**Kick-off memo: small humanoid robot for schools**

Our buyer distributes teaching kits to secondary schools and clubs. It wants a small battery-powered humanoid that walks, dances and gestures, so that pupils can program a whole body. We plan 2,000 a year, about half as kits that a 14-year-old builds with screwdrivers. Customers must not need to glue or solder. Schools repair robots themselves, so a failed joint must be replaceable from a small stock of spares.

**Targets**
- Twenty driven axes: neck, waist, three per arm, six per leg.
- Standing size within 460 mm high, 220 mm wide and 130 mm deep, to suit the buyer's carton. Mass at most 2.2 kg.
- Head turns 80° each way. Arms lift sideways to 90°, in half a second. Both knees bend to 105° in a squat.
- It walks on flat indoor floors at 10 to 35 °C, and stands on one leg for a second in each step. The hands carry nothing.
- It will fall over on hard floors. A fall must not break it or work its controls.
- It notices a wall 15 to 60 cm ahead.
- Supply 7.4 V, 15 W on average, one hour per charge.

**It must work with**
- the buyer's 5 V, 2 A adapter, with a 5.5 by 2.1 mm plug;
- its infrared remote, and its motion editor on a PC, by cable.

**Cost**
Works cost at most 650 euros, with tooling spread over five years.

**Our means**
We have an assembly hall, a test bench and a small workshop with lathe, mill and printers. Regular suppliers do sheet metal, die casting, plastics moulding, turned parts, extrusions, rubber and circuit boards. Catalogue parts are welcome.

Please come back with a layout, the loads on the joints, and an honest list of what is marginal.

## Design

### What the joints must hold

I budget 1.8 kg, which weighs 17.7 N. The hard cases are in the legs.

| Case | Working | Torque |
|---|---|---|
| Arm held out sideways | about 0.22 kg × 9.81 × 0.09 m | 0.19 N m |
| Squat on both feet, shin leaning 55° | 17.7 N / 2 × 84 mm × sin 55° | 0.61 N m at each knee |
| One leg, hip roll | about 1.4 kg × 9.81 × 0.043 m | 0.6 N m; I allow 0.7 |
| One leg, about to tip over the toe | 17.7 N × 60 mm | 1.06 N m at the ankle |

Neck, waist and hip yaw turn about upright axes and carry mostly inertia.

### One servo for twenty axes

| Option | For | Against |
|---|---|---|
| Serial servo with driver and position sensor | chained on four wires, reports its angle | dearer each |
| Plain hobby servo | cheap | the legs' twelve would send 36 wires through the waist, against 16 in four bus leads |
| Larger servos in the legs | more margin | a second spare, second brackets, more mass |

I choose the HerkuleX DRS-0101: 45 × 24 × 32 mm, 45 g, 1.2 N m at stall, 360°/s unloaded. I estimate 0.5 N m lasting. The arm, squat and hip cases stay under stall, but the squat and the one-leg stance exceed the lasting torque, so they can only be brief. The toe case isn't secure: at 1.9 kg it needs 1.12 N m, and a low pack gives less than 1.2, so the gait must keep the weight nearer the ankle. The cost aim decides for a single type: we buy 40,000 a year, and a school stocks one spare.

### Keeping hips and ankles short

Roll and pitch axes could be stacked. Each stack needs the servo's 33.5 mm from axis to far end, and nearly 20 mm for a bracket to clear the next servo. Two stacks add over 100 mm to a 414 mm robot, past the 460 mm limit.

So I screw the two servos together, pitch in front and roll behind, with crossing axes. Two link plates tie them, and a small front plate carries the roll axis's second bearing. The price is depth: the roll bracket is 74 mm from front to rear.

### A skeleton under loose covers

Structural half-shells would save pieces, but a cracked shell would stop the robot, and every repair would open a joint. I use a load-bearing skeleton and separate covers. The head is the exception: its rear shell carries the neck servo. Three screws release both calf covers.

Fourteen axes have a fork. One cheek is on the servo's horn, the other turns on an 8 mm bush opposite. With the weight 34 mm off the leg's centre, the side moment is 0.6 N m; cheeks 39 mm apart take it as 15 N each. The other six axes hang on the horn alone; all but the light neck have five screws in place of three. On one leg, the hip yaw's horn also takes about 0.6 N m of tilt through a plain 6 mm bush; the supplier must confirm that load, or the axis needs a second bearing.

Screws in 2.2 mm holes could slip 0.1 mm at 6.2 mm radius, or 0.9°. A tapered key on the horn therefore centres and clocks each bracket, with 0.03 mm play. It also stops a pupil fitting a bracket at the wrong angle. The key slides in along a groove in the cheek.

Four bracket shapes make fourteen brackets, 28,000 a year. Bent aluminium needs little tooling, but grooves, key seats and dowels would be added operations. Moulding forms them in one shot. If one cheek takes the full stall torque, its 2 mm web, 19.2 mm wide, sees 1,200 / (2 × 19.2² / 6) ≈ 10 MPa. Holes may treble that, against roughly 100 MPa for moist glass-filled nylon; fatigue and falls are still to be worked out.

### Feet, and shifting the weight

On the floor the soles are about 62 × 115 mm and begin 3.5 mm from the middle, so they can't overlap the centre. Before a step both legs lean 10°. That moves the hips 161 × sin 10° = 28 mm and the centre of mass about 20 mm, some 16 mm inside the standing sole's edge.

### Power and leads

The pack is 7.4 V, 3 Ah, 92 × 37.5 × 17.5 mm. In the chest only 38 mm is free between the shoulder servos, with the waist servo below, so the pack goes behind the pelvis, where it also keeps the weight low.

Twenty servos at 0.7 A take 14 A; a 20 A fuse sits beside the pack's socket. Eight chains have at most three servos each, 2.1 A on 3 A plugs, and each has its own resettable fuse, so a jammed joint drops only its own chain. Clamps on the servos and ribs in the back grip most of the leads near the joints they cross, to keep pull off the plugs; those to the head and across the ankles rely on slack.

The 5 V adapter can't fill an 8.4 V pack directly. A charger board behind the pelvis steps it up and balances the cells.

### Seeing, hearing orders and falling

A bought infrared distance sensor looks through a pane in the chest. The remote's receiver stands on top of the left shoulder, and the PC's jack is in the controller on the back. The controller's keys lie 0.7 mm below its lid, so a flat floor doesn't touch them; but the lid must be stiff enough not to bend in 0.4 mm, where it meets their flanges. Forearm and fingertips shield the palm keys.

### Materials and processes

| Pieces | Material | Process, and what it asks |
|---|---|---|
| Brackets | PA6-GF30 | injection moulding; drafted forks, slides for the cheeks' holes |
| Plates, clamps, neck, palms | PA6-GF30 | injection moulding; slides only in neck and palm |
| Idler bushes | acetal | injection moulding; parting line kept off the running face |
| Body covers, cases, soles, keys, eye whites and pupils | ABS | injection moulding; mostly 1.4 mm walls, drafted, split to open without slides |
| Visor, eye rings, brow, ears, sensor pane | PC | injection moulding; polished or frosted faces |
| Five kinds of circuit board | FR4 | surface mounted by the board supplier |
| Servos, pack, sensors, switches, screws | bought | catalogue parts |

Printing would avoid the moulds, but not at thousands of each cover a year. To save tools, hip and ankle covers fit both legs.

### Building and repairing it

1. Build each leg from the foot up, plugging leads as links are joined.
2. Screw the waist servo to the pelvis plate and join the legs with it; add battery holder and charger.
3. Add the torso frame with the head, then distance sensor, chest and back.
4. Fit controller and arms, then the pack under its cover, held by two screws.

Brow, ears, light sensor, touch foil and battery pad are glued and the switches soldered at our works. Customers only screw and plug.

### Check against the brief

| Target | Verdict |
|---|---|
| Twenty axes | met |
| 460 × 220 × 130 mm | met: 414 × 199 × 117 mm |
| 2.2 kg | met: 1.8 kg budget; a piece-by-piece estimate near 1.9 kg also fits |
| Head 80°, arms 90°, knees 105° | met: 90°, 100°, 120°; full knee bend needs hips at 65° and ankles at 55° |
| Arm up in half a second | to be tested; 0.19 N m leaves about 300°/s, or 0.3 s plus acceleration |
| Squat under load | to be tested; 0.61 N m exceeds the lasting torque, so the controller must limit its length |
| One leg for a second | to be tested; in steady walking a hip's 0.7 N m half the time heats like 0.7 × √½ = 0.5 N m, all of my estimate, so the gait may need rests |
| Flat floors, 10 to 35 °C | to be tested |
| Falls | to be tested, once the shock on gears and horns is worked out |
| Wall at 15 to 60 cm | to be tested through the pane |
| 7.4 V, 15 W, one hour | 22 Wh / 15 W = 1.5 h; the average draw is to be tested |
| Adapter, remote, PC | provided for; to be tested with the buyer's units |
| Screwdriver assembly, few spares | to be tested with pupils; one servo type, no soldering, and no gluing as long as the thread-locked screws come pre-coated, which the parts list must still specify |
| 650 euros | not costed; servos at 650 / 20 = 32.50 euros would use it all, so I need their quote first, then the tools' for 69 mouldings; one servo type, shared brackets and moulding serve it |

Known weak spots:
- Stall torque balances the whole weight on a lever of only 68 mm, so deep bends on one leg are ruled out.
- The calf's skirts reach the foot. The controller must narrow ankle roll from 25° to 15° at 25° of pitch, and to none at the ends.
- The servos have no brakes, so the robot sags when switched off.

design.py (build123d, millimetres) builds the pieces and their assembly, and ends with product, the parts list, where each made piece names the folder of its shop programs. Its other words: bodies: what moves as one, the first standing still; joins: how the copies of a body hold; joints: a tree, each at 0 in the pose drawn; cables: drawn only; order: each copy with the way it comes from, and how far; show: about six seconds of the product at work; limbs: a latch, tab or flap that bends as part of its piece; yearly: how many are made in a year; spec: the ratings, loads, sizes and flows of such a product; drives: what moves each axis; tools: tool points with their payload; balances: it walks, flies, swims or balances. Part 1 of 3:

FILE: design.py
"""A 20-axis humanoid of serial servos and moulded brackets under moulded covers. It faces -y; its left side is +x."""

import math
from collections import defaultdict
from functools import cache

from build123d import *


# ---------------------------------------------------------------- axes
LEG_X, ARM_X = 34, 81
ANKLE_Z, KNEE_Z, HIP_Z = 36, 120, 197
ELBOW_Z, SHOULDER_Z, HEAD_Z = 247, 317, 373
YAW_Y = 8  # hip yaw axes behind the waist axis
NECK_Z = 348  # face of the neck's horn

# ---------------------------------------------------------------- servo (HerkuleX DRS-0101): output along +z, far end toward +x
SERVO_NEAR, SERVO_FAR, SERVO_W, SERVO_H = 11.5, 33.5, 24, 32
SERVO_SIDE, SERVO_TOP = SERVO_W / 2, SERVO_H / 2
HORN_D, HORN_FACE, HORN_CIRCLE = 19, 19.5, 6.2
LEDGE_X, LEDGE_Y, LEDGE_Z, LEDGE_W = (14, 30), 9.3, 12, 5.5  # M2 fixings in the four corner ledges
SIDE_X, SIDE_Z = (-4.5, 7, 22), 8  # M2 fixings in both sides
END_Y, END_Z = 5, 10.5  # M2 fixings in the far end
END_HOLES = [(x, y) for x in (-END_Z, END_Z) for y in (-END_Y, END_Y)]
SOCKET_X, SOCKET_Y, SOCKET_Z = 22, 5, -13.3  # two four-pin bus sockets of 2.0 pitch, facing sideways
THREAD_DEPTH, PLUG, PLUG_BACK = 5.5, (8.6, 3, 6), 7
HORN_FIVE = [(HORN_CIRCLE * math.cos(math.radians(a)), HORN_CIRCLE * math.sin(math.radians(a))) for a in (0, 120, -120, 60, -60)]
HORN_HOLES = HORN_FIVE[:3]  # three screws where an idler shares the load, five where the horn alone carries a limb
HORN_KEY, HORN_KEY_TAPER, HORN_KEY_PLAY = (7, 8, 1.3), 2, 0.03  # width of its round end, reach and height; degrees

# ---------------------------------------------------------------- mouldings and screws
WALL, FLOOR = 1.4, 1  # covers; under a screw's head, which leaves a 2 x 5 screw two diameters of thread
CLEAR_D, PILOT_D = 2.2, 1.6  # for 2 mm screws
BOSS_D, CUP_D, WELL_D, POST_D = 4.2, 6.8, 4.4, 4.6
HORN_WINDOW_D, LEAD_IN = 20.5, 0.3

# ---------------------------------------------------------------- skeleton
CHEEK, WEB, BASE, HUB_R = 3, 2, 3, 9.6
CHEEK_OUT = HORN_FACE + CHEEK
BUSH_D, BUSH_FLANGE_D, BUSH_SEAT = 8, 10, 3.5
BUSH_NECK = BUSH_SEAT + WEB + 0.35  # leaves the cheek end play
BUS_D, BUS_WIRES = 1.1, 4  # a bus lead: wires of AWG 24, side by side
CLAMP_T, CLAMP_REACH, CLAMP_GROOVE = 1.8, 4.2, (BUS_WIRES * BUS_D + 0.2, BUS_D - 0.15)  # a cable clamp, and its groove from its screw
DOWEL_D, DOWEL_H, DOWEL_PLAY = 2.5, 1.4, 0.05  # on a bracket's base: they stand in two corners of the servo's far end
DOWELS = [(s * (LEDGE_Z + DOWEL_D / 2 + DOWEL_PLAY), s * (SERVO_SIDE - LEDGE_W + DOWEL_D / 2 + DOWEL_PLAY)) for s in (1, -1)]
LONG_REACH = KNEE_Z - ANKLE_Z - SERVO_FAR  # axis to the outside of a bracket's base
SHORT_REACH = HIP_Z - KNEE_Z - LONG_REACH
ELBOW_REACH = SHOULDER_Z - ELBOW_Z - SERVO_FAR
ROLL_REACH = 30
COVER_PILOT = (5, 13)  # bosses on each cheek: to each side, and from the axis toward the base
COVER_SEAT = CHEEK_OUT + 1
ROLL_Y = SERVO_SIDE + SERVO_TOP  # the roll servo stands behind the pitch servo
IDLER_HUB, LINK_T, PLATE_T = 5, 2.4, 2.5
ROLL_FRONT, ROLL_REAR = -SERVO_SIDE - IDLER_HUB - BUSH_SEAT, ROLL_Y + HORN_FACE
NARROW_R = 6.6  # the roll bracket's front cheek
FOOT_SCREWS, FOOT_WEB = [(x, y) for x in (-6, 6) for y in (-9, 35)], 1.2
PELVIS_Z = HIP_Z + ROLL_REACH + HORN_FACE + SERVO_TOP
PELVIS_HUB = 3.5
PELVIS_POSTS = [(s * (LEG_X - x), YAW_Y + y) for s in (1, -1) for x, y in ((LEDGE_X[0], -LEDGE_Y), (LEDGE_X[0], LEDGE_Y), (LEDGE_X[1], LEDGE_Y))]
WAIST_Z = PELVIS_Z + PELVIS_HUB + HORN_FACE  # middle of the waist servo
PITCH_X = ARM_X - SHORT_REACH - HORN_FACE  # middle of a shoulder pitch servo
PLATE_OUT = SERVO_SIDE + PLATE_T
TORSO_SCREWS = [(s * (PITCH_X + dx), -dz) for s in (1, -1) for dx, dz in ((-SIDE_Z, SIDE_X[0]), (SIDE_Z, SIDE_X[0]), (SIDE_Z, SIDE_X[2]))]
NECK_D, NECK_FOOT, NECK_SCREWS = 34, 15, [(-3.5, 8), (3.5, 8)]  # heights from the shoulder axis
NECK_NOTCH = (10.6, 10, 3.5)  # passes a bus plug: its width, its distance from the axis, its depth

# ---------------------------------------------------------------- outlines: corners (u, v, radius, bow of the next side), anticlockwise
# crowns: (u of the ridge, radius across, rows of (v, height))
FOOT_PLAN = ((-22.5, -59, 15, 1.5), (27, -59, 13, 2.6), (31, 55, 9, 1), (-29.5, 55, 10, 4.6))
FOOT_CROWN = (0, 300, ((-66, 10.3), (-22, 13.6), (62, 15.8)))
FOOT_SEAM, FOOT_PLATE_Z = 2.2, ANKLE_Z - ROLL_REACH - PLATE_T
FOOT_PLATE_PLAN = ((-11, -47, 2), (11, -47, 2), (18, -39, 2), (23.5, 41, 2), (16, 50.5, 2), (-16, 50.5, 2), (-23.5, 41, 2), (-18, -39, 2))
SOLE_SCREWS = [(-13, -36), (13, -36), (-19, 36), (19, 36)]

# hip and ankle covers: y, and distance from the axes toward the servos' far ends
BLOCK_SIDE, BLOCK_EDGE = 18, 2.4
BLOCKS = {
    "hip": dict(corners=((-26.4, -17, 4, 0.6), (46.2, -14.2, 3.5), (46.2, 35.9, 3), (-7, 35.9, 5), (-26, 22, 5, 0.4)),
                bend=((1, 2), (0, 1.6), (0, 0), (0, 0), (0.8, -2.8)), mouth=26, slot=-6.2),
    "ankle": dict(corners=((-26.8, -17.6, 7, 0.6), (46.2, -14.2, 3.5), (46.2, 35.9, 3), (-7.5, 35.9, 5), (-28.4, 7, 14, 0.6)),
                  bend=((0.8, 1.8), (0, 1.2), (0, 0), (0, 0), (0.8, 0)), mouth=16, slot=-11.5),
}
BLOCK_POST, BLOCK_FIXING, SHIN_LEAD_Y = (-19, 11.5), (ROLL_Y + SIDE_Z, SIDE_X[1]), 27

# calf and thigh: y, z from the knee axis
CALF_PROFILE = ((-29.9, -81.5, 12), (-17.5, -97.5, 13, 4.8), (55, -77, 7, 1), (14.2, -21.5, 8), (14.2, 14.8, 7), (-25, 12.9, 4, 0.9))
CALF_CROWN = (10, 165, ((-106, 25), (-84, 26.2), (-62, 26.3), (-36, 25.7), (-14, 22.2), (2, 20.6), (20, 19.6)))
CALF_EDGE, CALF_MOUTH, KNEE_SIDE, LEG_GAP, MOUTH_R = 2.6, -72.5, 18.9, 18.6, 2.3
CALF_POSTS, CALF_JOIN = [(-18, -12), (-19, -27)], 9
THIGH_PROFILE = ((-25, -1, 9), (18, -25, 11), (30, -9, 14), (36, 13, 40, 1.5), (55, 60, 24, 0.5), (49, 78, 10, 5), (-26, 84, 13, 1.2))
THIGH_CROWN = (25, 620, ((-40, 24.6), (-18, 27), (38, 29.6), (98, 26.4)))
THIGH_SEAM, THIGH_EDGE, THIGH_BULGE = 22.8, 2.8, 0.7
THIGH_MOUTH, THIGH_MOUTH_BOW, KNEE_COVER_Z, KNEE_MOUTH = 55.3, 2.9, (13.2, 23.5), 20.7
THIGH_TOP_END, FORK_T = -7.5, 1.6
THIGH_POSTS, THIGH_JOIN = [(-18.5, 17.2), (-19.5, 40.5)], 12
THIGH_FIXINGS = [(x, -14, 33.5) for x in (-4.5, 4.5)]

# shoulder, upper arm and cap: x, z from the shoulder roll axis
SHOULDER_PROFILE = ((-24, -20.3, 3.5, 0.9), (16.2, -12.2, 13.4), (16.2, 12.6, 13.4, 1.8), (-24, 20.8, 3.5))
SHOULDER_CROWN = (-6, 330, ((-26, 25.7), (0, 26.7), (26, 25.7)))
SHOULDER_POST = (-17.6, 14.3)
ARM_SIDE = 18.9
UPPER_PROFILE = ((-18, -47, 3), (16.3, -51, 3), (15.6, 14.4, 10), (-15.6, 14.4, 10))
CAP_PROFILE = ((-16.3, -88, 15.5), (15.5, -88, 15.5, 1.4), (17, -19.8, 5, 1.5), (-16.8, -26, 8, 0.5))
CAP_CROWN = (0, 130, ((-94, 6.3), (-56, 8), (-15, 6.3)))
CAP_SCREWS, CAP_POST, CAP_SEAT = [(-13.2, -42.5), (13.2, -44)], (0, -28), 21

# forearm and hand: x, z from the elbow axis
FOREARM_PROFILE = ((-17.6, -56.5, 5, 0.8), (17.8, -63, 4, 1), (17, 17.2, 16.5), (-17.2, 17.2, 16.5, 1.3))
FOREARM_CROWN = (0, 260, ((-70, 17.8), (-15, 18.9), (24, 18.4)))
FOREARM_POSTS, FOREARM_JOIN = [(-10, -48), (11.4, -52)], -4
ELBOW_LEAD_GAP = ((-20, 7.5, 0), (-7, 2.5, 0), (-7, 30, 0), (-20, 30, 0))  # its lower edge, which the lead bends over, is square to the wall
HAND_PLAN = ((-11.5, -109, 7), (11.5, -109, 7, 1.2), (12.6, -55, 4), (-12.6, -55, 4, 1.2))  # y, z
HAND_CROWN = (0, 45, ((-113, 7.2), (-82, 16), (-51, 8.6)))
PALM_X, PALM_Z, PALM_R, PALM_T = 6.8, -82, 75, 2.4
HAND_SCREWS, HAND_BOARD_X = [(-9, -83), (9, -83), (0, -101.5)], 9.8
HAND_BOARD, HAND_BOARD_Z, HAND_BOARD_HOLES = (12.2, 29, 1.0), -77, (-89, -74)
TONGUE, TONGUE_T, RIDGE_Z = (12, -95, -62), 1, -79
PALM_SWITCH, PALM_GAP, PALM_TRAVEL = (3, 2.5, 1.6), 0.2, 0.15  # Omron B3U-1000P, the gap over it, and its travel

# torso: x, z from the shoulder axis
CHEST_PROFILE = ((-51.8, -84.2, 6, 6.3), (51.8, -84.2, 6, 1), (53.3, 16.8, 7, 3.5), (-53.3, 16.8, 7, 1))
CHEST_CROWN = (0, 270, ((-97, 48.4), (-59, 50), (-22, 46.6), (0, 42.4), (27, 31)))
CHEST_LIP_Y = -42  # the bottom wall's rear edge
CHEST_CUTAWAY = ((CHEST_LIP_Y, -100, 0), (5, -100, 0), (5, -42, 0), (-5, -46.5, 4), (-5.5, -76, 9), (CHEST_LIP_Y, -86, 0))  # y, z
CHEST_RIM = ((-36.5, CHEST_LIP_Y, 0), (36.5, CHEST_LIP_Y, 0), (49, -34, 8), (49.6, -15, 0), (-49.6, -15, 0), (-49, -34, 8))  # x, y: the bottom wall ends in a square land
WINDOW, WINDOW_Z, WINDOW_POST_X, WINDOW_SEAT = (46, 20, 2), -11.7, 28, -35.5
WINDOW_RECESS, WINDOW_RECESS_DEPTH = (31, 9, 0.5), 0.8
CHEST_POSTS = [(s * x, y, z) for s in (1, -1) for x, y, z in ((15, -25, 6.5), (38, -34, -40))]
BACK_PROFILE = ((-53.5, -45, 5), (53.5, -45, 5, 0.4), (53.3, 16.8, 7, 3.5), (-53.3, 16.8, 7, 0.4))
BACK_Y, BACK_SCREWS, LEAD_WINDOW = 21, [(x, z) for x in (-35, 35) for z in (-29, -3)], (48, 17, -20.5)
GRIP_Z, GRIP_W, GRIP_PITCH = -32, 44, 3.6  # two ribs pinch the legs' leads and the battery's loom against the back plate
BATTERY_D, BATTERY_PINCH = 2.3, 1.9  # silicone wires of AWG 18, and what a grip leaves of them
LOOM_W = 2 * BATTERY_D + 2 * BUS_D  # across the waist, side by side: the battery's pair, and the pair for charging and its lamp
RECEIVER_X, RECEIVER_D = 36, 9
SENSOR_Y, SENSOR_Z, SENSOR_EARS, SENSOR_PLUG = -26, -8.5, 37, 12.4  # Sharp GP2Y0A21

# controller and battery, on the back: x, z from their middles
CASE_SIZE, CASE_Z, CASE_SEAM, CASE_DEPTH = (108, 58.5, 5), 301.25, 17, 33
BOARD_SIZE, BOARD_SCREWS = (103, 53.5, 1.6), [(x, z) for x in (-46.5, 46.5) for z in (-21.5, 21.5)]
BOARD_SLOT, BOARD_POSTS = (52, 6.5, 1.5, -3.5), [(14.7, 5.6), (-8.2, 5.6), (14, -16.5), (-14, -16.5)]  # the leads come up through the slot
KEYS = [(9.2 * (k - 2.5), 14.5) for k in range(6)]
KEY_PANEL, KEY_PANEL_DEPTH, KEY_BELOW = (57, 10.4, 4, KEYS[0][1]), 1.6, 0.7  # the keys stand in a sunken panel, below the lid's face, so that a fall doesn't reach them
LAMPS, MICROPHONES = [(x, 22.5) for x in range(-4, 25, 4)], [(-46.5, 13.5), (46.5, 13.5)]  # the last lamp, beside the jack, is the charger's
PIPE_D, PIPE_LENGTH = 2, 14.5
LEG_PORT_Z, HIP_PORT_X, SHIN_PORT_X = -11, 7, 21
PORT_Z, PORT_X = 5, {"torso": 21.5, "remote": 10, "head": -1.5, "distance": -13, "gyro": -23.3}
ARM_PORT_Z, JACK_X, SERIAL_X, POWER_X = 2, 34, -36, -12
LOOM_SLOT, BATTERY_PORT, CHARGE_PORT = (12, 6.4, 1, -20.8), (41.4, -19.9), (-9.3, -21)  # the slot passes an XT30 plug
XT30_PITCH, XT30_HOLE, XT30_MOUTH, XT30_AXIS = 5, 1.9, 13.1, 2.6  # AMASS XT30PW: from its pins to its mouth, and from the board to its contacts
SERIAL_JACK, SERIAL_PEGS = (-SERIAL_X, 20.55), (2.5, -4.5)
GYRO_SIZE, GYRO_Z, GYRO_PITCH, GYRO_Y, GYRO_SOCKET_X = (28, 18, 1.0), 16.5, 22, 6, 4
BATTERY_CASE, BATTERY_Z, BATTERY_Y, BATTERY_DEPTH = (112, 42, 5), 249, 36.4, 20.3
PACK, PAD = (92, 37.5, 17.5), (60, 24, 2)  # 60 cm3 for 22 Wh and 125 g
PEDESTAL_W, LEAD_WAY, TROUGH = 76, (34, 7), (10.2, 9.4)  # the way's width and lower edge; the trough's height and depth
CHARGER_SIZE, CHARGER_Y, CHARGER_NOTCH = (70.4, 36.8, 1.6), -10.4, (31, 9)  # in the holder's pedestal; the notch's width and lower edge
LOOM_CLAMP = (12, -6.4)  # the screw beside the ribs that pinch the loom
CHARGER_SCREWS, CHARGER_FOOT = [LOOM_CLAMP, (31.7, -14.9), (-2.8, -15.2), (-31.7, 14.9)], (18.2, 15.6)
CHARGER_PORTS = {"pack": (-8, -11), "sense": (-29.6, -1), "loom": (28, 15.6), "charge": (19.4, 5)}
CHARGER_HATCH = (-13, 4)  # the corner of the opening over the pack's two sockets

# head: from its centre
HEAD_R, JAW_R, HEAD_FLOOR, CHIN_SLOPE, HEAD_WALL = 41, 60, -34, 9.5, 1.6
CHIN_R = 9
VISOR_T, VISOR_ZONE = 2.4, ((-50, -13.1, 0), (-9, -12.3, 0), (-9, 13.5, 0), (-50, 32, 0))  # y, z
BROW_ZONE, BROW_X, BROW_TOP = ((-50, 32, 0), (-24.2, 20.4, 0), (-32, 42, 0)), 25.5, 29.8
EYE_X, EYE_Z, RING, WHITE, PUPIL, PUPIL_Z = 20.3, 5.2, (10.4, 15.2), (8.6, 13.3), (6.2, 8.5), 3
WHITE_T, EYE_SPOKE, EYE_LAMP_ANGLES = 1.1, 3, (27, 90, 153, -153, -90, -27)
GUIDE_Y, BROW_FIN = -18.2, (20, 1.6, 0.5, 25.4)  # the light guides of eyes and brow end just over their lamps
EAR_D, EAR_X = 27.4, 42
LUG_Z, LUG_Y, LUG_D, LUG_BORE, LUG_FLARE = 34, -29.5, 6.6, 4, 25
MOUTH_HOLES = [(-6, -26.3), (6, -26.3)]
FACE_POSTS = [(0, -31, -5), (0, -29, 13), (EYE_X, -26, PUPIL_Z), (-EYE_X, -26, PUPIL_Z)]
HEAD_POSTS, HEAD_JOIN = [(s * x, z) for s in (-1, 1) for x, z in ((21, -20), (14.5, 27))], 4
HEAD_BOARD_Y, HEAD_BOARD_HOLES, HEAD_PORT = -17, [(s * x, z) for s in (-1, 1) for x, z in ((12, -16.5), (7, 19))], (20, 8)
LIGHT_PORT_Z, TOUCH_PAD = 16, (-6, 13)
HEAD_BOARD = ((-16, -20.5, 1), (16, -20.5, 1), (16, -13, 1), (29.6, -13, 2, 5.3), (23.7, 22, 2), (10, 22, 1), (10, 27.5, 1),
              (-10, 27.5, 1), (-10, 22, 1), (-23.7, 22, 2, 5.3), (-29.6, -13, 2), (-16, -13, 1))

X, Y, Z = Vector(1, 0, 0), Vector(0, 1, 0), Vector(0, 0, 1)
SIDEWAYS, FORWARD = Plane.YZ, Plane.XZ


# ================================================================ shapes that many pieces share
def tan(degrees):
    return math.tan(math.radians(degrees))


def rectangle(u0, v0, u1, v1, radius=0):
    return ((u0, v0, radius), (u1, v0, radius), (u1, v1, radius), (u0, v1, radius))


def centred(width, height, radius=0, v=0):
    return rectangle(-width / 2, v - height / 2, width / 2, v + height / 2, radius)


@cache
def outline(corners):
    """A face through corners, each rounded by its radius; a fourth number bows the next side outward."""
    with BuildSketch() as sketch:
        with BuildLine():
            for a, b in zip(corners, (*corners[1:], corners[0])):
                SagittaArc(a[:2], b[:2], -a[3]) if len(a) > 3 else Line(a[:2], b[:2])
        make_face()
        for u, v, radius, *_ in corners:
            if radius:
                fillet(sketch.vertices().sort_by_distance((u, v, 0))[0], radius)
    return sketch.face()


def section(corners, inset, height):
    wire = outline(corners).outer_wire()
    return Face(wire.offset_2d(-inset, kind=Kind.INTERSECTION) if abs(inset) > 1e-6 else wire).moved(Pos(0, 0, height))


def crown_body(crown, inset):
    """All that lies under a doubly curved face: its ridge line, swung about an axis far below."""
    u, radius, rows = crown
    axis_z = max(height for _, height in rows) - radius
    ridge = [(v, height - inset) for v, height in rows]
    axis, swing = Axis((u, 0, axis_z), (0, 1, 0)), min(80, math.degrees(110 / radius))
    with BuildPart() as body:
        with BuildSketch(Plane.YZ.offset(u)):
            with BuildLine():
                Spline(*ridge)
                Polyline(ridge[-1], (rows[-1][0], axis_z), (rows[0][0], axis_z), ridge[0])
            make_face()
        revolve(axis=axis, revolution_arc=2 * swing)
    return body.part.rotate(axis, -swing)


def bent(corners, bend, share):
    return tuple((u + du * share, v + dv * share, *rest) for (u, v, *rest), (du, dv) in zip(corners, bend))


@cache
def pad(plane, corners, height, edge=0, crown=None, inset=0, start=0, draft=1.5, bend=None):
    """An outline raised from its plane with draft, topped flat or by a crown, its edge rounded. With inset, the room inside a wall that thick.
    bend curves the sides: it says how far each corner has moved at the top."""
    low, top = start - bool(inset), height + 1 if crown else height - inset
    levels = (low, (low + top) / 2, top) if bend else (low, top)
    with BuildPart() as body:
        loft([section(bent(corners, bend, ((z - start) / (height - start)) ** 2) if bend else corners, inset + (z - start) * tan(draft), z) for z in levels], ruled=not bend)
        if crown:
            add(crown_body(crown, inset), mode=Mode.INTERSECT)
        if edge:
            fillet(body.faces().sort_by(lambda face: face.normal_at().Z)[-1].edges(), max(edge - inset, 0.5))
    return body.solid().moved(plane.location)


def prism(plane, corners, low, high):
    return Solid.extrude(outline(corners).moved(Pos(0, 0, low)), (0, 0, high - low)).moved(plane.location)


def opening(plane, corners, height, start=-2):
    """A gap in a cover's rim, from the seam up to height."""
    return pad(plane, corners, height, start=start, draft=3)


def rod(at, way, diameter, length, draft=0):
    base = Plane(tuple(at), z_dir=way)
    return Solid.make_cone(diameter / 2, diameter / 2 + length * tan(draft), length, base) if draft else Solid.make_cylinder(diameter / 2, length, base)


def boss(at, way, length=40):
    """A boss for a tapping screw that enters at its tip."""
    return rod(at, way, BOSS_D, length, 0.55)


def pilot(at, way, depth, diameter=PILOT_D):
    return rod(at, way, diameter, depth, -0.55 if depth > 5 else 0)


def cup(at, way, length=50):
    """A tube that carries a screw's seat down from the wall; its closed end is at."""
    return rod(at, way, CUP_D, length, 0.6)


def well(at, way, length=50, floor=FLOOR, diameter=WELL_D, hole=CLEAR_D):
    """The hollow of a cup and the hole in its floor."""
    return [rod(Vector(at) + way * floor, way, diameter, length, 0.6), rod(Vector(at) - way * 0.01, way, hole, floor + 1)]


def lead_in(at, way, diameter, size=LEAD_IN):
    """The chamfer at the mouth of a hole."""
    return rod(at, way, diameter + 2 * size, size + 0.1, -45)


def dowel(at, way, diameter, length):
    """A pin with a chamfered tip."""
    return rod(at, way, diameter, length - LEAD_IN).fuse(rod(Vector(at) + way * (length - LEAD_IN), way, diameter, LEAD_IN, -45))


def peg(at, way, length=12, diameter=3.4):
    """A post that bears at a hole, and locates in it."""
    return rod(at, way, diameter, length, 0.6).fuse(dowel(at, -way, 1.4, 1.8))


def key_outline(reach, play=0):
    """The horn's key: its round end centres a bracket, and its tapered flanks, which run toward -x, carry the torque."""
    radius = HORN_KEY[0] / 2 + play
    u, v, _ = Vector(0, radius).rotate(Axis.Z, -HORN_KEY_TAPER)
    tail = v + (reach + u) * tan(HORN_KEY_TAPER)
    with BuildSketch() as sketch:
        with BuildLine():
            Polyline((u, v), (-reach, tail), (-reach, -tail), (u, -v))
            ThreePointArc((u, -v), (radius, 0), (u, v))
        make_face()
        fillet(sketch.vertices().group_by(Axis.X)[0], 1 + play)
    return sketch.face()


def horn_key(plane):
    with BuildPart() as key:
        extrude(key_outline(HORN_KEY[1]), HORN_KEY[2], Z)
        chamfer(key.faces().sort_by(Axis.Z)[-1].edges(), LEAD_IN)
    return key.part.moved(plane.location)


def key_pocket(plane, depth=HORN_KEY[2] + 0.1):
    """The seat for a horn's key, with its lead-in."""
    levels = ((0, HORN_KEY_PLAY + LEAD_IN), (LEAD_IN, HORN_KEY_PLAY), (depth, HORN_KEY_PLAY))
    with BuildPart() as pocket:
        loft([key_outline(HORN_KEY[1] + 0.1 + play, play).moved(Pos(0, 0, z)) for z, play in levels], ruled=True)
    return pocket.part.moved(plane.location)


def within(form, features):
    """Bosses and cups, ended inside the wall that they grow from."""
    return [solid for feature in features for solid in (feature & form).solids()]


def mirrored(piece, plane=Plane.YZ):
    with BuildPart() as other:
        add(piece)
        mirror(about=plane, mode=Mode.REPLACE)
    return other.part


def sided(shape, side, plane=Plane.YZ):
    return shape if side > 0 else shape.mirror(plane)


# ================================================================ bought parts
def servo_threads():
    """Mouth, way in and diameter of each thread."""
    holes = [((x, s * SERVO_SIDE, z), (0, -s, 0), 2) for x in SIDE_X for z in (-SIDE_Z, SIDE_Z) for s in (1, -1)]
    holes += [((x, y, s * LEDGE_Z), (0, 0, -s), 2) for x in LEDGE_X for y in (-LEDGE_Y, LEDGE_Y) for s in (1, -1)]
    holes += [((SERVO_FAR, y, z), (-1, 0, 0), 2) for y in (-END_Y, END_Y) for z in (-END_Z, END_Z)]
    return holes + [((0, 0, -SERVO_TOP), (0, 0, 1), 3)]


def make_bus_plug(tight=0.04):
    """Four ways at 2.0 pitch, keyed by a rib, and a little tight in its socket; the lead leaves along +z."""
    with BuildPart() as plug:
        with BuildSketch():
            Rectangle(PLUG[0] + tight, PLUG[1] + tight)
            with Locations((0, PLUG[1] / 2)):
                Rectangle(2, 0.8)
        extrude(amount=-PLUG[2])
    return plug.part


def make_servo_case():
    with BuildPart() as case:
        add(prism(Plane.XY, ((-SERVO_NEAR, -SERVO_SIDE, 5), (SERVO_FAR, -SERVO_SIDE, 2), (SERVO_FAR, SERVO_SIDE, 2), (-SERVO_NEAR, SERVO_SIDE, 5)), -SERVO_TOP, SERVO_TOP))
        with Locations(*[(SOCKET_X + 1, y, z) for y in (-SERVO_SIDE, SERVO_SIDE) for z in (-SERVO_TOP, SERVO_TOP)]):
            Box(24.6, 2 * LEDGE_W, 2 * (SERVO_TOP - LEDGE_Z), mode=Mode.SUBTRACT)  # corner ledges
        with Locations(*[(SOCKET_X, y, -SERVO_TOP) for y in (-SERVO_SIDE, SERVO_SIDE)]):
            Box(10, 2 * (SERVO_SIDE - SOCKET_Y), 11, mode=Mode.SUBTRACT)  # room for the plugs
        add([make_bus_plug(0).moved(Plane((SOCKET_X, s * PLUG_BACK, SOCKET_Z), X, Y * s).location) for s in (1, -1)], mode=Mode.SUBTRACT)  # sockets
        with Locations((0, 0, SERVO_TOP)):
            Hole(3.05, 6)  # plain bush of the output shaft
        add([rod(at, way, d, THREAD_DEPTH) for at, way, d in servo_threads()], mode=Mode.SUBTRACT)
    return case.part


def make_servo_output():
    """Output shaft with its keyed horn and the horn's 2.6 mm screw."""
    with BuildPart() as output:
        with BuildSketch(Plane.XY.offset(SERVO_TOP + 0.2)):
            Circle(HORN_D / 2)
            with Locations(*HORN_FIVE):
                Circle(PILOT_D / 2, mode=Mode.SUBTRACT)
        extrude(amount=HORN_FACE - SERVO_TOP - 0.2)
        add(rod((0, 0, SERVO_TOP - 5.9), Z, 6, 6.2))
        add(horn_key(Plane.XY.offset(HORN_FACE)))
        add(rod((0, 0, HORN_FACE - 2.2), Z, 5.2, 4), mode=Mode.SUBTRACT)
        add(rod((0, 0, HORN_FACE - 2.2), Z, 4.9, 2))
    return output.part


def pan_screw(d, length, head_d, head_h, tip, tip_d):
    with BuildPart() as screw:
        with BuildSketch(Plane.XZ):
            Polygon((0, -length), (tip_d / 2, -length), (d / 2, tip - length), (d / 2, 0), (head_d / 2, 0), (head_d / 2, head_h * 0.5), (head_d * 0.32, head_h), (0, head_h), align=None)
        revolve(axis=Axis.Z)
        with BuildSketch(Plane.XY.offset(head_h)):
            Rectangle(d, d / 4)
            Rectangle(d / 4, d)
        extrude(amount=-head_h * 0.6, mode=Mode.SUBTRACT)
    return screw.part


def make_tapping_screw(d, length):
    return pan_screw(d, length, 1.9 * d, 0.83 * d, 0.8 * d, 0.2 * d)


def make_machine_screw(d, length):
    return pan_screw(d, length, {2: 4, 3: 5.6}[d], 0.8 * d, 0.12 * d, 0.76 * d)


def make_nut(d):
    flats, height = {2: (4, 1.6), 3: (5.5, 2.4)}[d]
    with BuildPart() as nut:
        with BuildSketch():
            RegularPolygon(flats / 2, 6, major_radius=False)
            Circle(d / 2, mode=Mode.SUBTRACT)
        extrude(amount=height)
    return nut.part


def make_battery():
    with BuildPart() as pack:
        with Locations((0, PACK[2] / 2, 0)):
            Box(PACK[0], PACK[2], PACK[1])
        fillet(pack.edges().filter_by(Axis.X), 2.5)
    return pack.part


def make_distance_sensor():
    """Sharp GP2Y0A21: the origin lies on the back of its ears, and it looks along -y."""
    with BuildPart() as sensor:
        with Locations((0, -2.5, 0)):
            Box(29.5, 8, 13)
        with Locations((0, -1.5, SENSOR_PLUG / 2)):
            Box(10.1, 6, SENSOR_PLUG)  # its three-pin socket, turned upward
        with BuildSketch(FORWARD):
            SlotOverall(44.5, 7.5)
            with GridLocations(SENSOR_EARS, 0, 2, 1):
                Circle(1.6, mode=Mode.SUBTRACT)
        extrude(amount=1.5)
        with BuildSketch(FORWARD.offset(6.5)):
            RectangleRounded(29, 8.4, 1)
        extrude(amount=5)
        with BuildSketch(FORWARD.offset(11.5)):
            with GridLocations(20, 0, 2, 1):
                Circle(3)  # emitter and detector lenses
        extrude(amount=0.5)
    return sensor.part


def make_battery_pad():
    """Foam that holds the pack in its case, squeezed by 30%, and lets it swell."""
    with BuildPart() as foam:
        with BuildSketch(FORWARD.offset(WALL - BATTERY_DEPTH)):
            Rectangle(*PAD[:2])
        extrude(amount=PAD[2])
    return foam.part


def make_touch_foil():
    """The touch sensor's electrode, stuck under the crown."""
    with BuildPart() as foil:
        add(head_layer(HEAD_WALL + 0.03, HEAD_WALL + 0.13) & prism(Plane.XY, rectangle(-13, -12.5, 13, -1.5, 2), 25, 45))
    return foil.part


def make_remote_receiver():
    with BuildPart() as receiver:
        with Locations((0, 0, 2.3)):
            Box(11, 12, 4.6)
        add(rod((0, 0, 4.6), Z, RECEIVER_D, 4.6))
        fillet(receiver.edges().sort_by(Axis.Z)[-1], 2.4)
    return receiver.part


def make_light_sensor():
    with BuildPart() as sensor:
        add(rod((0, 0, 0), Y, LUG_BORE, 3.5))
        chamfer(sensor.edges().sort_by(Axis.Y)[0], 0.5)
        add(rod((0, 3.5, 0), Y, LUG_BORE + 0.6, 0.8))  # flange
    return sensor.part


def make_palm_switch():
    with BuildPart() as switch:
        with BuildSketch():
            Rectangle(*PALM_SWITCH[:2])
        extrude(amount=1.2)
        add(rod((0, 0, 0), Z, 1.5, PALM_SWITCH[2]))
    return switch.part


def make_light_pipe():
    """Its head stops on the lid, and four crush ribs on its neck are tight in the hole."""
    with BuildPart() as pipe:
        add(rod((0, 0, 0), -Z, PIPE_D - 0.1, PIPE_LENGTH))
        add(rod((0, 0, 0), -Z, PIPE_D + 0.04, 2.5))
        add(rod((0, 0, 0), Z, PIPE_D + 0.8, 0.5, -30))
    return pipe.part


def make_key_switch():
    with BuildPart() as switch:
        with Locations((0, 0, 1.75)):
            Box(6, 6, 3.5)
        add(rod((0, 0, 3.5), Z, 3.5, 1.5))
    return switch.part


# ================================================================ skeleton
def cheek_inside(z, face=HORN_FACE):
    """Where the drafted inside of a cheek lies, z from the axis: it meets the horn on the screws' circle."""
    return face + (z + HORN_CIRCLE) * tan(0.53)


def cheek_outline(reach, hub):
    foot = hub + reach * tan(0.7)
    with BuildSketch() as sketch:
        with BuildLine():
            Polyline((-hub, 0), (-foot, -reach), (foot, -reach), (hub, 0))
            ThreePointArc((hub, 0), (0, hub), (-hub, 0))
        make_face()
    return sketch.sketch


@cache
def fork_room(reach, horn=HORN_FACE, idler=HORN_FACE, idler_hub=HUB_R):
    """The room between a bracket's cheeks, flared at its mouth. The horn's key slides home along a groove in the cheek at -x."""
    floor = BASE - reach
    cheek = lambda face, hub: ((cheek_inside(floor, face), floor, 1.5), (cheek_inside(hub - 2.5, face), hub - 2.5, 0), (face + 1.4, hub + 1.5, 0), (face + 1.4, 13, 0))
    groove = Plane((-cheek_inside(0, horn), 0, 0), x_dir=(tan(0.53), 0, -1), z_dir=(-1, 0, -tan(0.53)))
    with BuildPart() as room:
        add(prism(FORWARD, (*cheek(idler, idler_hub), *((-x, z, r) for x, z, r in reversed(cheek(horn, HUB_R)))), -15, 15))
        extrude(key_outline(12.5, HORN_KEY_PLAY).moved(groove.offset(-1).location), 1 + HORN_KEY[2], groove.z_dir)
    return room.solid()


def roll_fork_room():
    return fork_room(ROLL_REACH, ROLL_REAR, -ROLL_FRONT, NARROW_R).rotate(Axis.Z, -90)


def horn_holes(at, way):
    """In a cheek, from its outside: the way to the horn's own screw, and three counterbored holes."""
    seats = [Vector(at) - Z * u + Z.cross(way) * v for u, v in HORN_HOLES]
    return [rod(at, way, 5.5, CHEEK), *(rod(seat, way, d, depth) for seat in seats for d, depth in ((CLEAR_D, CHEEK + 0.1), (4.1, CHEEK - WEB)))]


def bush_bore(at, way):
    return [rod(at, way, BUSH_D + 0.2, CHEEK), lead_in(at, way, BUSH_D + 0.2)]


def lattice(width, low, high, bays):
    """The pockets between crossed ribs."""
    pitch = (high - low) / bays
    with BuildSketch() as sketch:
        with Locations((0, (low + high) / 2)):
            Rectangle(width, high - low)
        with Locations(*[(0, low + pitch * (k + 0.5)) for k in range(bays)]):
            for lean in (1, -1):
                Rectangle(2 * width, 1, rotation=lean * math.degrees(math.atan2(pitch, width)), mode=Mode.SUBTRACT)
    return [face for face in sketch.faces() if face.area > 2]


@cache
def u_bracket(reach, on_horn=False):
    """The joint's axis is X and the base lies below it; the cheek at -x takes the horn, the other the bush.
    The base has dowels for a servo's far end, or, if it goes on a horn, a seat for the key and sockets for another bracket's dowels."""
    floor, pilots = BASE - reach, [(s * COVER_PILOT[0], -COVER_PILOT[1]) for s in (1, -1)]
    with BuildPart() as bracket:
        with BuildSketch(SIDEWAYS):
            add(cheek_outline(reach, HUB_R))
        extrude(amount=CHEEK_OUT, both=True)
        add(fork_room(reach), mode=Mode.SUBTRACT)
        add([rod((s * COVER_SEAT, y, z), -X * s, BOSS_D, 1.5, 2) for s in (1, -1) for y, z in pilots])
        with BuildSketch(SIDEWAYS), Locations(*pilots):
            Circle(PILOT_D / 2)
        extrude(amount=COVER_SEAT, both=True, mode=Mode.SUBTRACT)
        add([lead_in((s * COVER_SEAT, y, z), -X * s, PILOT_D) for s in (1, -1) for y, z in pilots], mode=Mode.SUBTRACT)
        for side in (1, -1):
            with BuildSketch(SIDEWAYS.offset(side * CHEEK_OUT)):
                add(lattice(2 * HUB_R - 3, floor + 0.5, -COVER_PILOT[1] - 3, max(round((reach - 20) / 10), 1)))
                if side > 0:
                    Circle(HUB_R - 1.25)
            extrude(amount=-side * (CHEEK - WEB), mode=Mode.SUBTRACT)
        add(horn_holes((-CHEEK_OUT, 0, 0), X) + bush_bore((HORN_FACE + WEB, 0, 0), -X), mode=Mode.SUBTRACT)
        with Locations((0, 0, floor)):
            Hole(2.75, BASE)
            with Locations(*HORN_FIVE):
                CounterBoreHole(CLEAR_D / 2, 2.05, BASE - WEB, BASE)
            with Locations(*END_HOLES):
                Hole(CLEAR_D / 2, BASE)
        with BuildSketch(Plane.XY.offset(floor)), Locations(*END_HOLES):
            RegularPolygon(2.05, 6, major_radius=False)  # takes a screw's head, or traps an M2 nut
        extrude(amount=WEB - BASE, mode=Mode.SUBTRACT)
        add([lead_in((x, y, floor), -Z, 4.1, 0.4) for x, y in END_HOLES], mode=Mode.SUBTRACT)
        if on_horn:
            socket = DOWEL_D + 2 * DOWEL_PLAY
            add(key_pocket(Plane.XY.offset(-reach)), mode=Mode.SUBTRACT)
            add([hollow for x, y in DOWELS for hollow in (rod((x, -y, -reach), Z, socket, DOWEL_H + 0.2), lead_in((x, -y, -reach), Z, socket))], mode=Mode.SUBTRACT)
        else:
            add([dowel((x, y, -reach), -Z, DOWEL_D, DOWEL_H) for x, y in DOWELS])
    return bracket.part


def make_long_bracket():
    return u_bracket(LONG_REACH)


def make_short_bracket():
    return u_bracket(SHORT_REACH, on_horn=True)


def make_elbow_bracket():
    return u_bracket(ELBOW_REACH)


ROLL_KEY = Plane((0, YAW_Y, -ROLL_REACH), x_dir=Y, z_dir=Z)


def make_roll_bracket():
    """Spans a pair of servos at hip or ankle: the roll axis is Y, the horn is at the rear."""
    floor, front, rear = BASE - ROLL_REACH, ROLL_FRONT - CHEEK, ROLL_REAR + CHEEK
    plan = ((-7.5, front, 0), (7.5, front, 0), (12.5, -10, 10), (12.5, 34, 10), (10.5, rear, 0), (-10.5, rear, 0), (-12.5, 34, 10), (-12.5, -10, 10))
    with BuildPart() as bracket:
        for hub, face, depth in ((NARROW_R, front, -CHEEK - 1.5), (HUB_R, rear, CHEEK + 1.5)):
            with BuildSketch(FORWARD.offset(-face)):
                add(cheek_outline(ROLL_REACH, hub))
            extrude(amount=depth)
        add(roll_fork_room(), mode=Mode.SUBTRACT)
        add(prism(Plane.XY, plan, -ROLL_REACH, floor))
        add([pad(Plane.XY, rectangle(x - 0.9, -8, x + 0.9, 33), floor + 1.8, start=floor) for x in (-11, 11)])  # edge ribs
        with BuildSketch(FORWARD.offset(-front)):
            Circle(NARROW_R - 1.1)
            add(lattice(2 * NARROW_R - 2.2, floor + 0.5, -NARROW_R - 1.5, 3))
        extrude(amount=WEB - CHEEK, mode=Mode.SUBTRACT)
        with BuildSketch(FORWARD.offset(-rear)):
            add(lattice(2 * HUB_R - 3, floor + 0.5, -HUB_R - 1, 2))
        extrude(amount=CHEEK - WEB, mode=Mode.SUBTRACT)
        add(horn_holes((0, rear, 0), -Y) + bush_bore((0, ROLL_FRONT - WEB, 0), Y), mode=Mode.SUBTRACT)
        with Locations(*[(v, YAW_Y + u, floor) for u, v in HORN_FIVE]):
            CounterBoreHole(CLEAR_D / 2, 2.05, BASE - WEB, BASE)
        with Locations(*[(x, y, floor) for x, y in FOOT_SCREWS]):
            CounterBoreHole(CLEAR_D / 2, 2.05, BASE - FOOT_WEB, BASE)
        with Locations((0, YAW_Y, floor)):
            Hole(2.75, BASE)
        add(key_pocket(ROLL_KEY), mode=Mode.SUBTRACT)
    return bracket.part


def make_idler_bush():
    """Stands on the servo's back; the bracket's cheek turns on it."""
    neck = BUSH_NECK
    with BuildPart() as bush:
        with BuildSketch(Plane.XZ):
            Polygon((1.6, 0), (BUSH_D / 2 - 0.4, 0), (BUSH_D / 2, 0.4), (BUSH_D / 2, neck), (BUSH_FLANGE_D / 2, neck), (BUSH_FLANGE_D / 2, neck + 1), (3, neck + 1), (2.92, BUSH_SEAT), (1.6, BUSH_SEAT), align=None)
        revolve(axis=Axis.Z)
    return bush.part


def make_cable_clamp():
    """Screwed to a servo's side, it seats on both its lands and pinches a lead's four wires by 0.15, so that no pull reaches the plug."""
    (width, depth), half = CLAMP_GROOVE, 2.3
    groove = ((-half - 0.3, 0, 0), (half + 0.3, 0, 0), (half + 0.3, depth + 0.5, 0), (half - 0.7, depth, 1), (0.7 - half, depth, 1), (-half - 0.3, depth + 0.5, 0))  # eased at both mouths
    with BuildPart() as clamp:
        with BuildSketch():
            add(outline(rectangle(-2.4, -half, CLAMP_REACH + width / 2 + 1.2, half, 1)))
            Circle(CLEAR_D / 2, mode=Mode.SUBTRACT)
        extrude(amount=CLAMP_T)
        add(prism(SIDEWAYS, groove, CLAMP_REACH - width / 2, CLAMP_REACH + width / 2), mode=Mode.SUBTRACT)
    return clamp.part


LINK_HOLES = [(LEDGE_Y, x - SOCKET_X) for x in LEDGE_X] + [(ROLL_Y + z, 0) for z in (-SIDE_Z, SIDE_Z)]


def make_link_plate():
    """Ties a pitch servo's ledge to the side of the roll servo; the lead between them passes through its notch."""
    with BuildPart() as plate:
        with BuildSketch():
            add(outline(((6.8, -10.8, 1), (24, -10.8, 4), (39.5, -4, 3), (39.5, 4, 3), (24, 10.8, 4), (6.8, 10.8, 1), (6.8, 5, 0.5), (17.3, 5, 1), (17.3, -5, 1), (6.8, -5, 0.5))))
            with Locations(*LINK_HOLES):
                Circle(CLEAR_D / 2, mode=Mode.SUBTRACT)
            with Locations((ROLL_Y, 0)):
                Circle(3, mode=Mode.SUBTRACT)
        extrude(amount=LINK_T)
    return plate.part


UNIVERSAL_HOLES = [(x, y) for x in SIDE_X[:2] for y in (-SIDE_Z, SIDE_Z)]


def make_universal_plate():
    """On the front of a pitch servo: its hub traps the M3 nut of the roll axis's bush."""
    with BuildPart() as plate:
        with BuildSketch():
            add(outline(rectangle(-7.5, -11.5, 10, 11.5, 2)))
            with Locations(*UNIVERSAL_HOLES):
                Circle(CLEAR_D / 2, mode=Mode.SUBTRACT)
        extrude(amount=WEB)
        add(rod((0, 0, IDLER_HUB), -Z, 9.8, IDLER_HUB - WEB, 1.5))
        with BuildSketch():
            RegularPolygon(2.83, 6, major_radius=False)
        extrude(amount=3, mode=Mode.SUBTRACT)
        with Locations((0, 0, IDLER_HUB)):
            Hole(1.6)
    return plate.part


def make_foot_plate():
    """A key like a horn's locates the roll bracket on it."""
    key = Plane((0, YAW_Y, PLATE_T), x_dir=Y, z_dir=Z)
    with BuildPart() as plate:
        with BuildSketch():
            add(outline(FOOT_PLATE_PLAN))
            with Locations(*SOLE_SCREWS):
                Circle(CLEAR_D / 2, mode=Mode.SUBTRACT)
            with Locations((0, 21), (0, -30)):
                Circle(5, mode=Mode.SUBTRACT)
        extrude(amount=PLATE_T)
        add([horn_key(key), *(rod((x, y, -1.5), Z, 5, 1.6) for x, y in FOOT_SCREWS)])
        add(prism(key, rectangle(1.5 - HORN_KEY[1], -2, 2, 2, 1.5), -PLATE_T, HORN_KEY[2]), mode=Mode.SUBTRACT)
        add([pilot((x, y, PLATE_T), -Z, 4) for x, y in FOOT_SCREWS], mode=Mode.SUBTRACT)
    return plate.part


def make_pelvis_plate():
    """Lies across both hip yaw servos, and carries the waist's horn."""
    plan = ((-36, -5, 4), (-13, -5, 3), (-8, -10.5, 4), (8, -10.5, 4), (13, -5, 3), (36, -5, 4), (36, 20, 4), (-36, 20, 4))
    with BuildPart() as plate:
        add(prism(Plane.XY, plan, 0, WEB))
        add(rod((0, 0, PELVIS_HUB), -Z, HORN_D + 0.6, PELVIS_HUB - WEB, 1.5))
        add(pad(Plane.XY, rectangle(-34, 11.8, 34, 13.4), PELVIS_HUB + 1, start=WEB))  # rib
        add([rod((x, y, LEDGE_Z - SERVO_TOP), Z, POST_D, SERVO_TOP - LEDGE_Z, 0.6) for x, y in PELVIS_POSTS])
        add([rod((x, y, WEB), -Z, CLEAR_D, 7) for x, y in PELVIS_POSTS], mode=Mode.SUBTRACT)
        with Locations(Plane((0, 0, 0), x_dir=-Y, z_dir=-Z)), Locations(*HORN_FIVE):
            CounterBoreHole(CLEAR_D / 2, 2.05, 1.7, PELVIS_HUB)
        with Locations((0, 0, PELVIS_HUB)):
            Hole(2.75, PELVIS_HUB)
        add(key_pocket(Plane((0, 0, PELVIS_HUB), x_dir=-Y, z_dir=-Z)), mode=Mode.SUBTRACT)
    return plate.part


STRAP_Z = WAIST_Z - SHOULDER_Z
STRAP_HOLES = [(x, STRAP_Z + z) for x in (-END_Y, END_Y) for z in (-END_Z, END_Z)]


def strap_room(wall=PLATE_T):
    return pad(FORWARD, rectangle(wall - 27, STRAP_Z - 25, 27 - wall, STRAP_Z + 17.3), SERVO_FAR + PLATE_T - wall, start=SERVO_SIDE - 1, draft=3.2)

def make_inner_chest():
    """The torso's front plate; its strap reaches round the waist servo."""
    with BuildPart() as plate:
        add(prism(FORWARD, rectangle(-48.5, STRAP_Z - 14, 48.5, 12.3, 4), SERVO_SIDE, PLATE_OUT))
        add(pad(FORWARD, rectangle(-27, STRAP_Z - 13.9, 27, STRAP_Z + 13.9), SERVO_FAR + PLATE_T, start=PLATE_OUT - 0.5))
        add(strap_room(), mode=Mode.SUBTRACT)
        add([cup((x, y, z), Y, -SERVO_SIDE - y - 1) for x, y, z in CHEST_POSTS])
        add([rod((x, SENSOR_Y, SENSOR_Z), Y, 5.2, -SERVO_SIDE - SENSOR_Y - 1, 0.55) for x in (-SENSOR_EARS / 2, SENSOR_EARS / 2)])
        add([rod((x, -SERVO_SIDE + 3.5, z), -Y, BOSS_D, 4, 1) for x, z in NECK_SCREWS])
        add([hollow for at in CHEST_POSTS for hollow in well(at, Y)], mode=Mode.SUBTRACT)
        add([pilot((x, SENSOR_Y, SENSOR_Z), Y, 9, 2.1) for x in (-SENSOR_EARS / 2, SENSOR_EARS / 2)], mode=Mode.SUBTRACT)
        with BuildSketch(FORWARD.offset(SERVO_SIDE - 4)):
            with Locations(*TORSO_SCREWS, *STRAP_HOLES):
                Circle(CLEAR_D / 2)
            with Locations(*NECK_SCREWS):
                Circle(PILOT_D / 2)
            with Locations((0, SENSOR_Z + 1)):
                SlotOverall(14, 6)  # the sensor's lead
            with Locations((-37, -30.5), (37, -30.5)):
                RectangleRounded(14, 7, 3)
        extrude(amount=SERVO_FAR, mode=Mode.SUBTRACT)
    return plate.part


def make_back_plate():
    with BuildPart() as plate:
        with BuildSketch(FORWARD.offset(-PLATE_OUT)):
            add(outline(rectangle(-48.5, -34.5, 48.5, 12.3, 4)))
            add(outline(centred(*LEAD_WINDOW[:2], 3, LEAD_WINDOW[2])), mode=Mode.SUBTRACT)
            with Locations(*TORSO_SCREWS):
                Circle(CLEAR_D / 2, mode=Mode.SUBTRACT)
            with Locations(*[(x, z) for x, _, z in CHEST_POSTS if z > 0]):
                Circle(3, mode=Mode.SUBTRACT)  # the driver reaches the chest's screws
        extrude(amount=PLATE_T)
        add([rod((x, BACK_Y - WALL, z), -Y, 5, BACK_Y - WALL - PLATE_OUT, 1) for x, z in BACK_SCREWS])
        add([rod((x, SERVO_SIDE - 3.5, z), Y, BOSS_D, 4, 1) for x, z in NECK_SCREWS])
        add([dowel((s * (LOOM_W / 2 + 0.8), PLATE_OUT, GRIP_Z), Y, 1.4, 3) for s in (1, -1)])  # the battery's loom lies between them
        add([rod((x, BACK_Y, z), -Y, PILOT_D, 13) for x, z in BACK_SCREWS + NECK_SCREWS], mode=Mode.SUBTRACT)
    return plate.part


NECK_TOP = NECK_Z - SHOULDER_Z


def neck_notch():
    """Open at the collar's rim, so that the head's lead is laid in with its plugs on."""
    width, distance, depth = NECK_NOTCH
    return pad(Plane(origin=(0, 0, NECK_TOP), x_dir=X, z_dir=-Z), rectangle(-width / 2, distance, width / 2, NECK_D, 1), depth, start=-1)


def make_neck():
    """The collar under the head: two tabs straddle the torso's plates."""
    straddle = prism(SIDEWAYS, ((-PLATE_OUT - 0.1, 0, 0), (PLATE_OUT + 0.1, 0, 0), (PLATE_OUT - 0.2, NECK_TOP, 0), (0.2 - PLATE_OUT, NECK_TOP, 0)), -20, 20)
    with BuildPart() as neck:
        add(rod((0, 0, NECK_TOP), -Z, NECK_D - 0.4, NECK_TOP - NECK_FOOT, 0.7))
        add(rod((0, 0, NECK_TOP - WEB), -Z, NECK_D - 4.4, NECK_TOP, 0.7) & straddle, mode=Mode.SUBTRACT)
        for side in (1, -1):
            add(sided(prism(FORWARD, ((-6.3, 4.5, 2), (6.3, 4.5, 2), (6.5, NECK_FOOT, 0), (-6.5, NECK_FOOT, 0)), PLATE_OUT - 1, PLATE_OUT + WEB) - straddle, side, FORWARD))
        add([rod((x, -20, z), Y, CLEAR_D, 40) for x, z in NECK_SCREWS], mode=Mode.SUBTRACT)
        with Locations(*[(v, -u, NECK_TOP) for u, v in HORN_HOLES]):
            Hole(CLEAR_D / 2, WEB)
        add([key_pocket(Plane((0, 0, NECK_TOP), x_dir=-Y, z_dir=-Z), WEB), neck_notch()], mode=Mode.SUBTRACT)
    return neck.part


# ================================================================ feet
def foot_form(inset=0):
    return pad(Plane.XY, FOOT_PLAN, 16, 2.6, FOOT_CROWN, inset, FOOT_SEAM, 4)


@cache
def make_left_foot():
    seats = [(x, y, FOOT_PLATE_Z + PLATE_T) for x, y in SOLE_SCREWS]
    with BuildPart() as foot:
        add(foot_form())
        add(foot_form(WALL), mode=Mode.SUBTRACT)
        add(within(foot_form(WALL / 2), [boss(at, Z) for at in seats]))
        add([pilot(at, Z, 5) for at in seats], mode=Mode.SUBTRACT)
        for half, y in ((NARROW_R + 0.6, ROLL_FRONT - CHEEK / 2), (HUB_R + 0.6, ROLL_REAR + CHEEK / 2)):  # the bracket's cheeks
            add(prism(Plane.XY, centred(2 * half, CHEEK + 0.9, 0, y), FOOT_SEAM + 3, 20), mode=Mode.SUBTRACT)
    return foot.part


@cache
def make_left_sole():
    seats = [(x, y, FOOT_PLATE_Z) for x, y in SOLE_SCREWS]
    with BuildPart() as sole:
        loft([section(FOOT_PLAN, 0.7, 0), section(FOOT_PLAN, 0.15, FOOT_SEAM)], ruled=True)
        extrude(section(FOOT_PLAN, WALL + 0.4, FOOT_SEAM), 1.2, Z)  # lip inside the foot's rim
        extrude(section(FOOT_PLAN, WALL + 1.6, WALL), 3, Z, mode=Mode.SUBTRACT)
        add([cup(at, -Z, FOOT_PLATE_Z - 1) for at in seats])
        add([hollow for at in seats for hollow in well(at, -Z)], mode=Mode.SUBTRACT)
    return sole.part


# ================================================================ hip and ankle covers: two halves round each pair of servos
def block_form(kind, side, inset=0):
    return sided(pad(SIDEWAYS, BLOCKS[kind]["corners"], BLOCK_SIDE, BLOCK_EDGE, inset=inset, draft=1, bend=BLOCKS[kind]["bend"]), side)


def block_openings(kind, side):
    inside = BLOCK_SIDE - WALL - 0.05
    leads = rectangle(11, -25, SHIN_LEAD_Y + 4, -8), rectangle(SHIN_LEAD_Y - 4, 30, SHIN_LEAD_Y + 4, 45)  # the hip's and the shin's go in above, and the shin's out below
    return [sided(gap, side) for gap in (
        opening(SIDEWAYS, rectangle(-45, BLOCKS[kind]["mouth"] - 1, 0, 55), inside),  # the pitch servo's far end and its lead
        opening(SIDEWAYS, rectangle(ROLL_FRONT - CHEEK - 1.3, -30, ROLL_FRONT + 1.6, BLOCKS[kind]["slot"] + 0.7), BLOCK_SIDE + 1),  # the front cheek swings here
        *(opening(SIDEWAYS, corners, inside) for corners in leads if kind == "hip"),
        rod((0, ROLL_Y + SERVO_TOP - 1, 0), Y, HORN_WINDOW_D, 20))]  # the roll horn


@cache
def block_cover(kind, side):
    post, fixing = (0, *BLOCK_POST), (side * SERVO_SIDE, *BLOCK_FIXING)
    with BuildPart() as cover:
        add(block_form(kind, side))
        add(block_form(kind, side, WALL), mode=Mode.SUBTRACT)
        add(block_openings(kind, side), mode=Mode.SUBTRACT)
        add(within(block_form(kind, side, WALL / 2), [cup(post, X) if side > 0 else boss(post, -X), cup(fixing, X * side)]))
        add(well(post, X) if side > 0 else pilot(post, -X, 12), mode=Mode.SUBTRACT)
        add([*well(fixing, X * side), rod((0, 0, 0), X * side, HORN_WINDOW_D, 30)], mode=Mode.SUBTRACT)
    return cover.part


def make_hip_cover_top():
    return block_cover("hip", 1)


def make_hip_cover_bottom():
    return block_cover("hip", -1)


def make_ankle_cover_top():
    return block_cover("ankle", 1)


def make_ankle_cover_bottom():
    return block_cover("ankle", -1)


# ================================================================ calves: side 1 is the left leg's outer half
CALF_PILOT_Z = ANKLE_Z - KNEE_Z + COVER_PILOT[1]


@cache
def calf_form(side, inset=0):
    """The side steps in where the thigh's bracket swings."""
    swing = ((-10.4, -6.2, 9), (50, -41, 0), (50, 40, 0), (-10.4, 40, 0))
    with BuildPart() as form:
        add(pad(SIDEWAYS, CALF_PROFILE, 27, CALF_EDGE, CALF_CROWN, inset))
        extrude(section(swing, -inset, KNEE_SIDE - inset).moved(SIDEWAYS.location), 15, X, mode=Mode.SUBTRACT)
    return sided(form.solid(), side)


def calf_openings(side):
    gaps = [pad(SIDEWAYS, rectangle(-50, -120, 10, CALF_MOUTH + 1), LEG_GAP, MOUTH_R, start=-2, draft=3),  # round the ankle's cover
            opening(SIDEWAYS, rectangle(0, -120, 80, -29.5), LEG_GAP), opening(SIDEWAYS, rectangle(3, -40, 80, 9.5), KNEE_SIDE - WALL - 0.1)]
    return [sided(gap, side) for gap in gaps]


@cache
def calf_cover(side):
    posts = [(CALF_JOIN, y, z) for y, z in CALF_POSTS]
    front, rear = [(side * COVER_SEAT, y, CALF_PILOT_Z) for y in (-COVER_PILOT[0], COVER_PILOT[0])]
    with BuildPart() as cover:
        add(calf_form(side))
        add(calf_form(side, WALL), mode=Mode.SUBTRACT)
        add([*calf_openings(side), rod((0, 0, 0), X * side, HORN_WINDOW_D - 0.6, 30)], mode=Mode.SUBTRACT)
        room = calf_form(side, WALL / 2).fuse(prism(SIDEWAYS, rectangle(-24, -35, -13, 0), -14, 14))
        if side > 0:
            add(within(room, [*(boss(at, X) for at in posts), peg(front, X), peg(rear, X)]))
            add([pilot(at, X, 8) for at in posts], mode=Mode.SUBTRACT)
        else:
            add(within(room, [*(cup(at, -X) for at in posts), peg(front, -X), cup(rear, -X)]))
            add([hollow for at in (*posts, rear) for hollow in well(at, -X)], mode=Mode.SUBTRACT)
    return cover.part


def make_left_calf_outer():
    return calf_cover(1)


def make_left_calf_inner():
    return calf_cover(-1)


# ================================================================ thighs: a top in front, between two caps; side 1 is the left leg's outer cap
THIGH_PILOT_Z = HIP_Z - KNEE_Z - COVER_PILOT[1]
KNEE_SHELF, KNEE_SHELF_T, KNEE_CORNER, KNEE_BOW = SHORT_REACH - BASE, 1.8, 1.7, 1.2
KNEE_SCREWS, KNEE_TONGUE = HORN_FIVE[1:], (7.6, -11.5, 8)  # the tongue's half width, root and tip


@cache
def thigh_form(inset=0):
    """Between the caps; the front bulges a little."""
    bulge = [(-THIGH_BULGE * (u < 0), 0) for u, *_ in THIGH_PROFILE]
    half = THIGH_SEAM + bool(inset)
    with BuildPart() as form:
        loft([section(bent(THIGH_PROFILE, bulge, 1 - (x / THIGH_SEAM) ** 2), inset, x) for x in (-half, 0, half)])
    return form.solid().moved(SIDEWAYS.location)


def knee_arch(half, top, radius=0, taper=0):
    """The outline of the band above the knee, seen from the front: its upper edge is bowed."""
    return ((taper - half, 0, 0), (half - taper, 0, 0), (half, top - KNEE_BOW, radius, KNEE_BOW), (-half, top - KNEE_BOW, radius))


def thigh_mouths():
    """Cut away round the hip cover and the knee."""
    hip = ((-LEG_GAP, THIGH_MOUTH, 1.5, THIGH_MOUTH_BOW), (LEG_GAP, THIGH_MOUTH, 1.5), (LEG_GAP, 110, 0), (-LEG_GAP, 110, 0))
    knee = ((-KNEE_MOUTH, -30, 0), (KNEE_MOUTH, -30, 0), *knee_arch(KNEE_MOUTH, KNEE_COVER_Z[1] + 0.5, MOUTH_R)[2:])
    return [pad(FORWARD, corners, 0, start=-30, draft=0.6).moved(Pos(0, -30, 0)) for corners in (hip, knee)]


def make_thigh_top():
    with BuildPart() as top:
        add(thigh_form())
        add([thigh_form(WALL), *thigh_mouths()], mode=Mode.SUBTRACT)
        add(prism(SIDEWAYS, ((-40, -20, 0), (-20, -20, 0), (-20, 60, 0), (-14, 75, 0), (-13, 81, 0), (THIGH_TOP_END, 83.5, 0), (THIGH_TOP_END, 100, 0), (-40, 100, 0)), -30, 30), mode=Mode.INTERSECT)
        add(within(thigh_form(WALL / 2), [boss(at, -Y) for at in THIGH_FIXINGS]))
        add([pilot(at, -Y, 7.5) for at in THIGH_FIXINGS], mode=Mode.SUBTRACT)
    return top.part


def thigh_cap_form(side, inset=0):
    return sided(pad(SIDEWAYS, THIGH_PROFILE, 30, THIGH_EDGE, THIGH_CROWN, inset, THIGH_SEAM - 2), side)


def thigh_cap_opening(side):
    """Behind, the rim is cut down to a lip: the calf folds in under it."""
    rear = ((-14, -50, 0), (80, -50, 0), (80, 95, 0), (38, 95, 0), (38, 70, 0), (-14, 70, 0))
    return sided(pad(SIDEWAYS, rear, 30, crown=THIGH_CROWN, inset=WALL + 0.3), side)
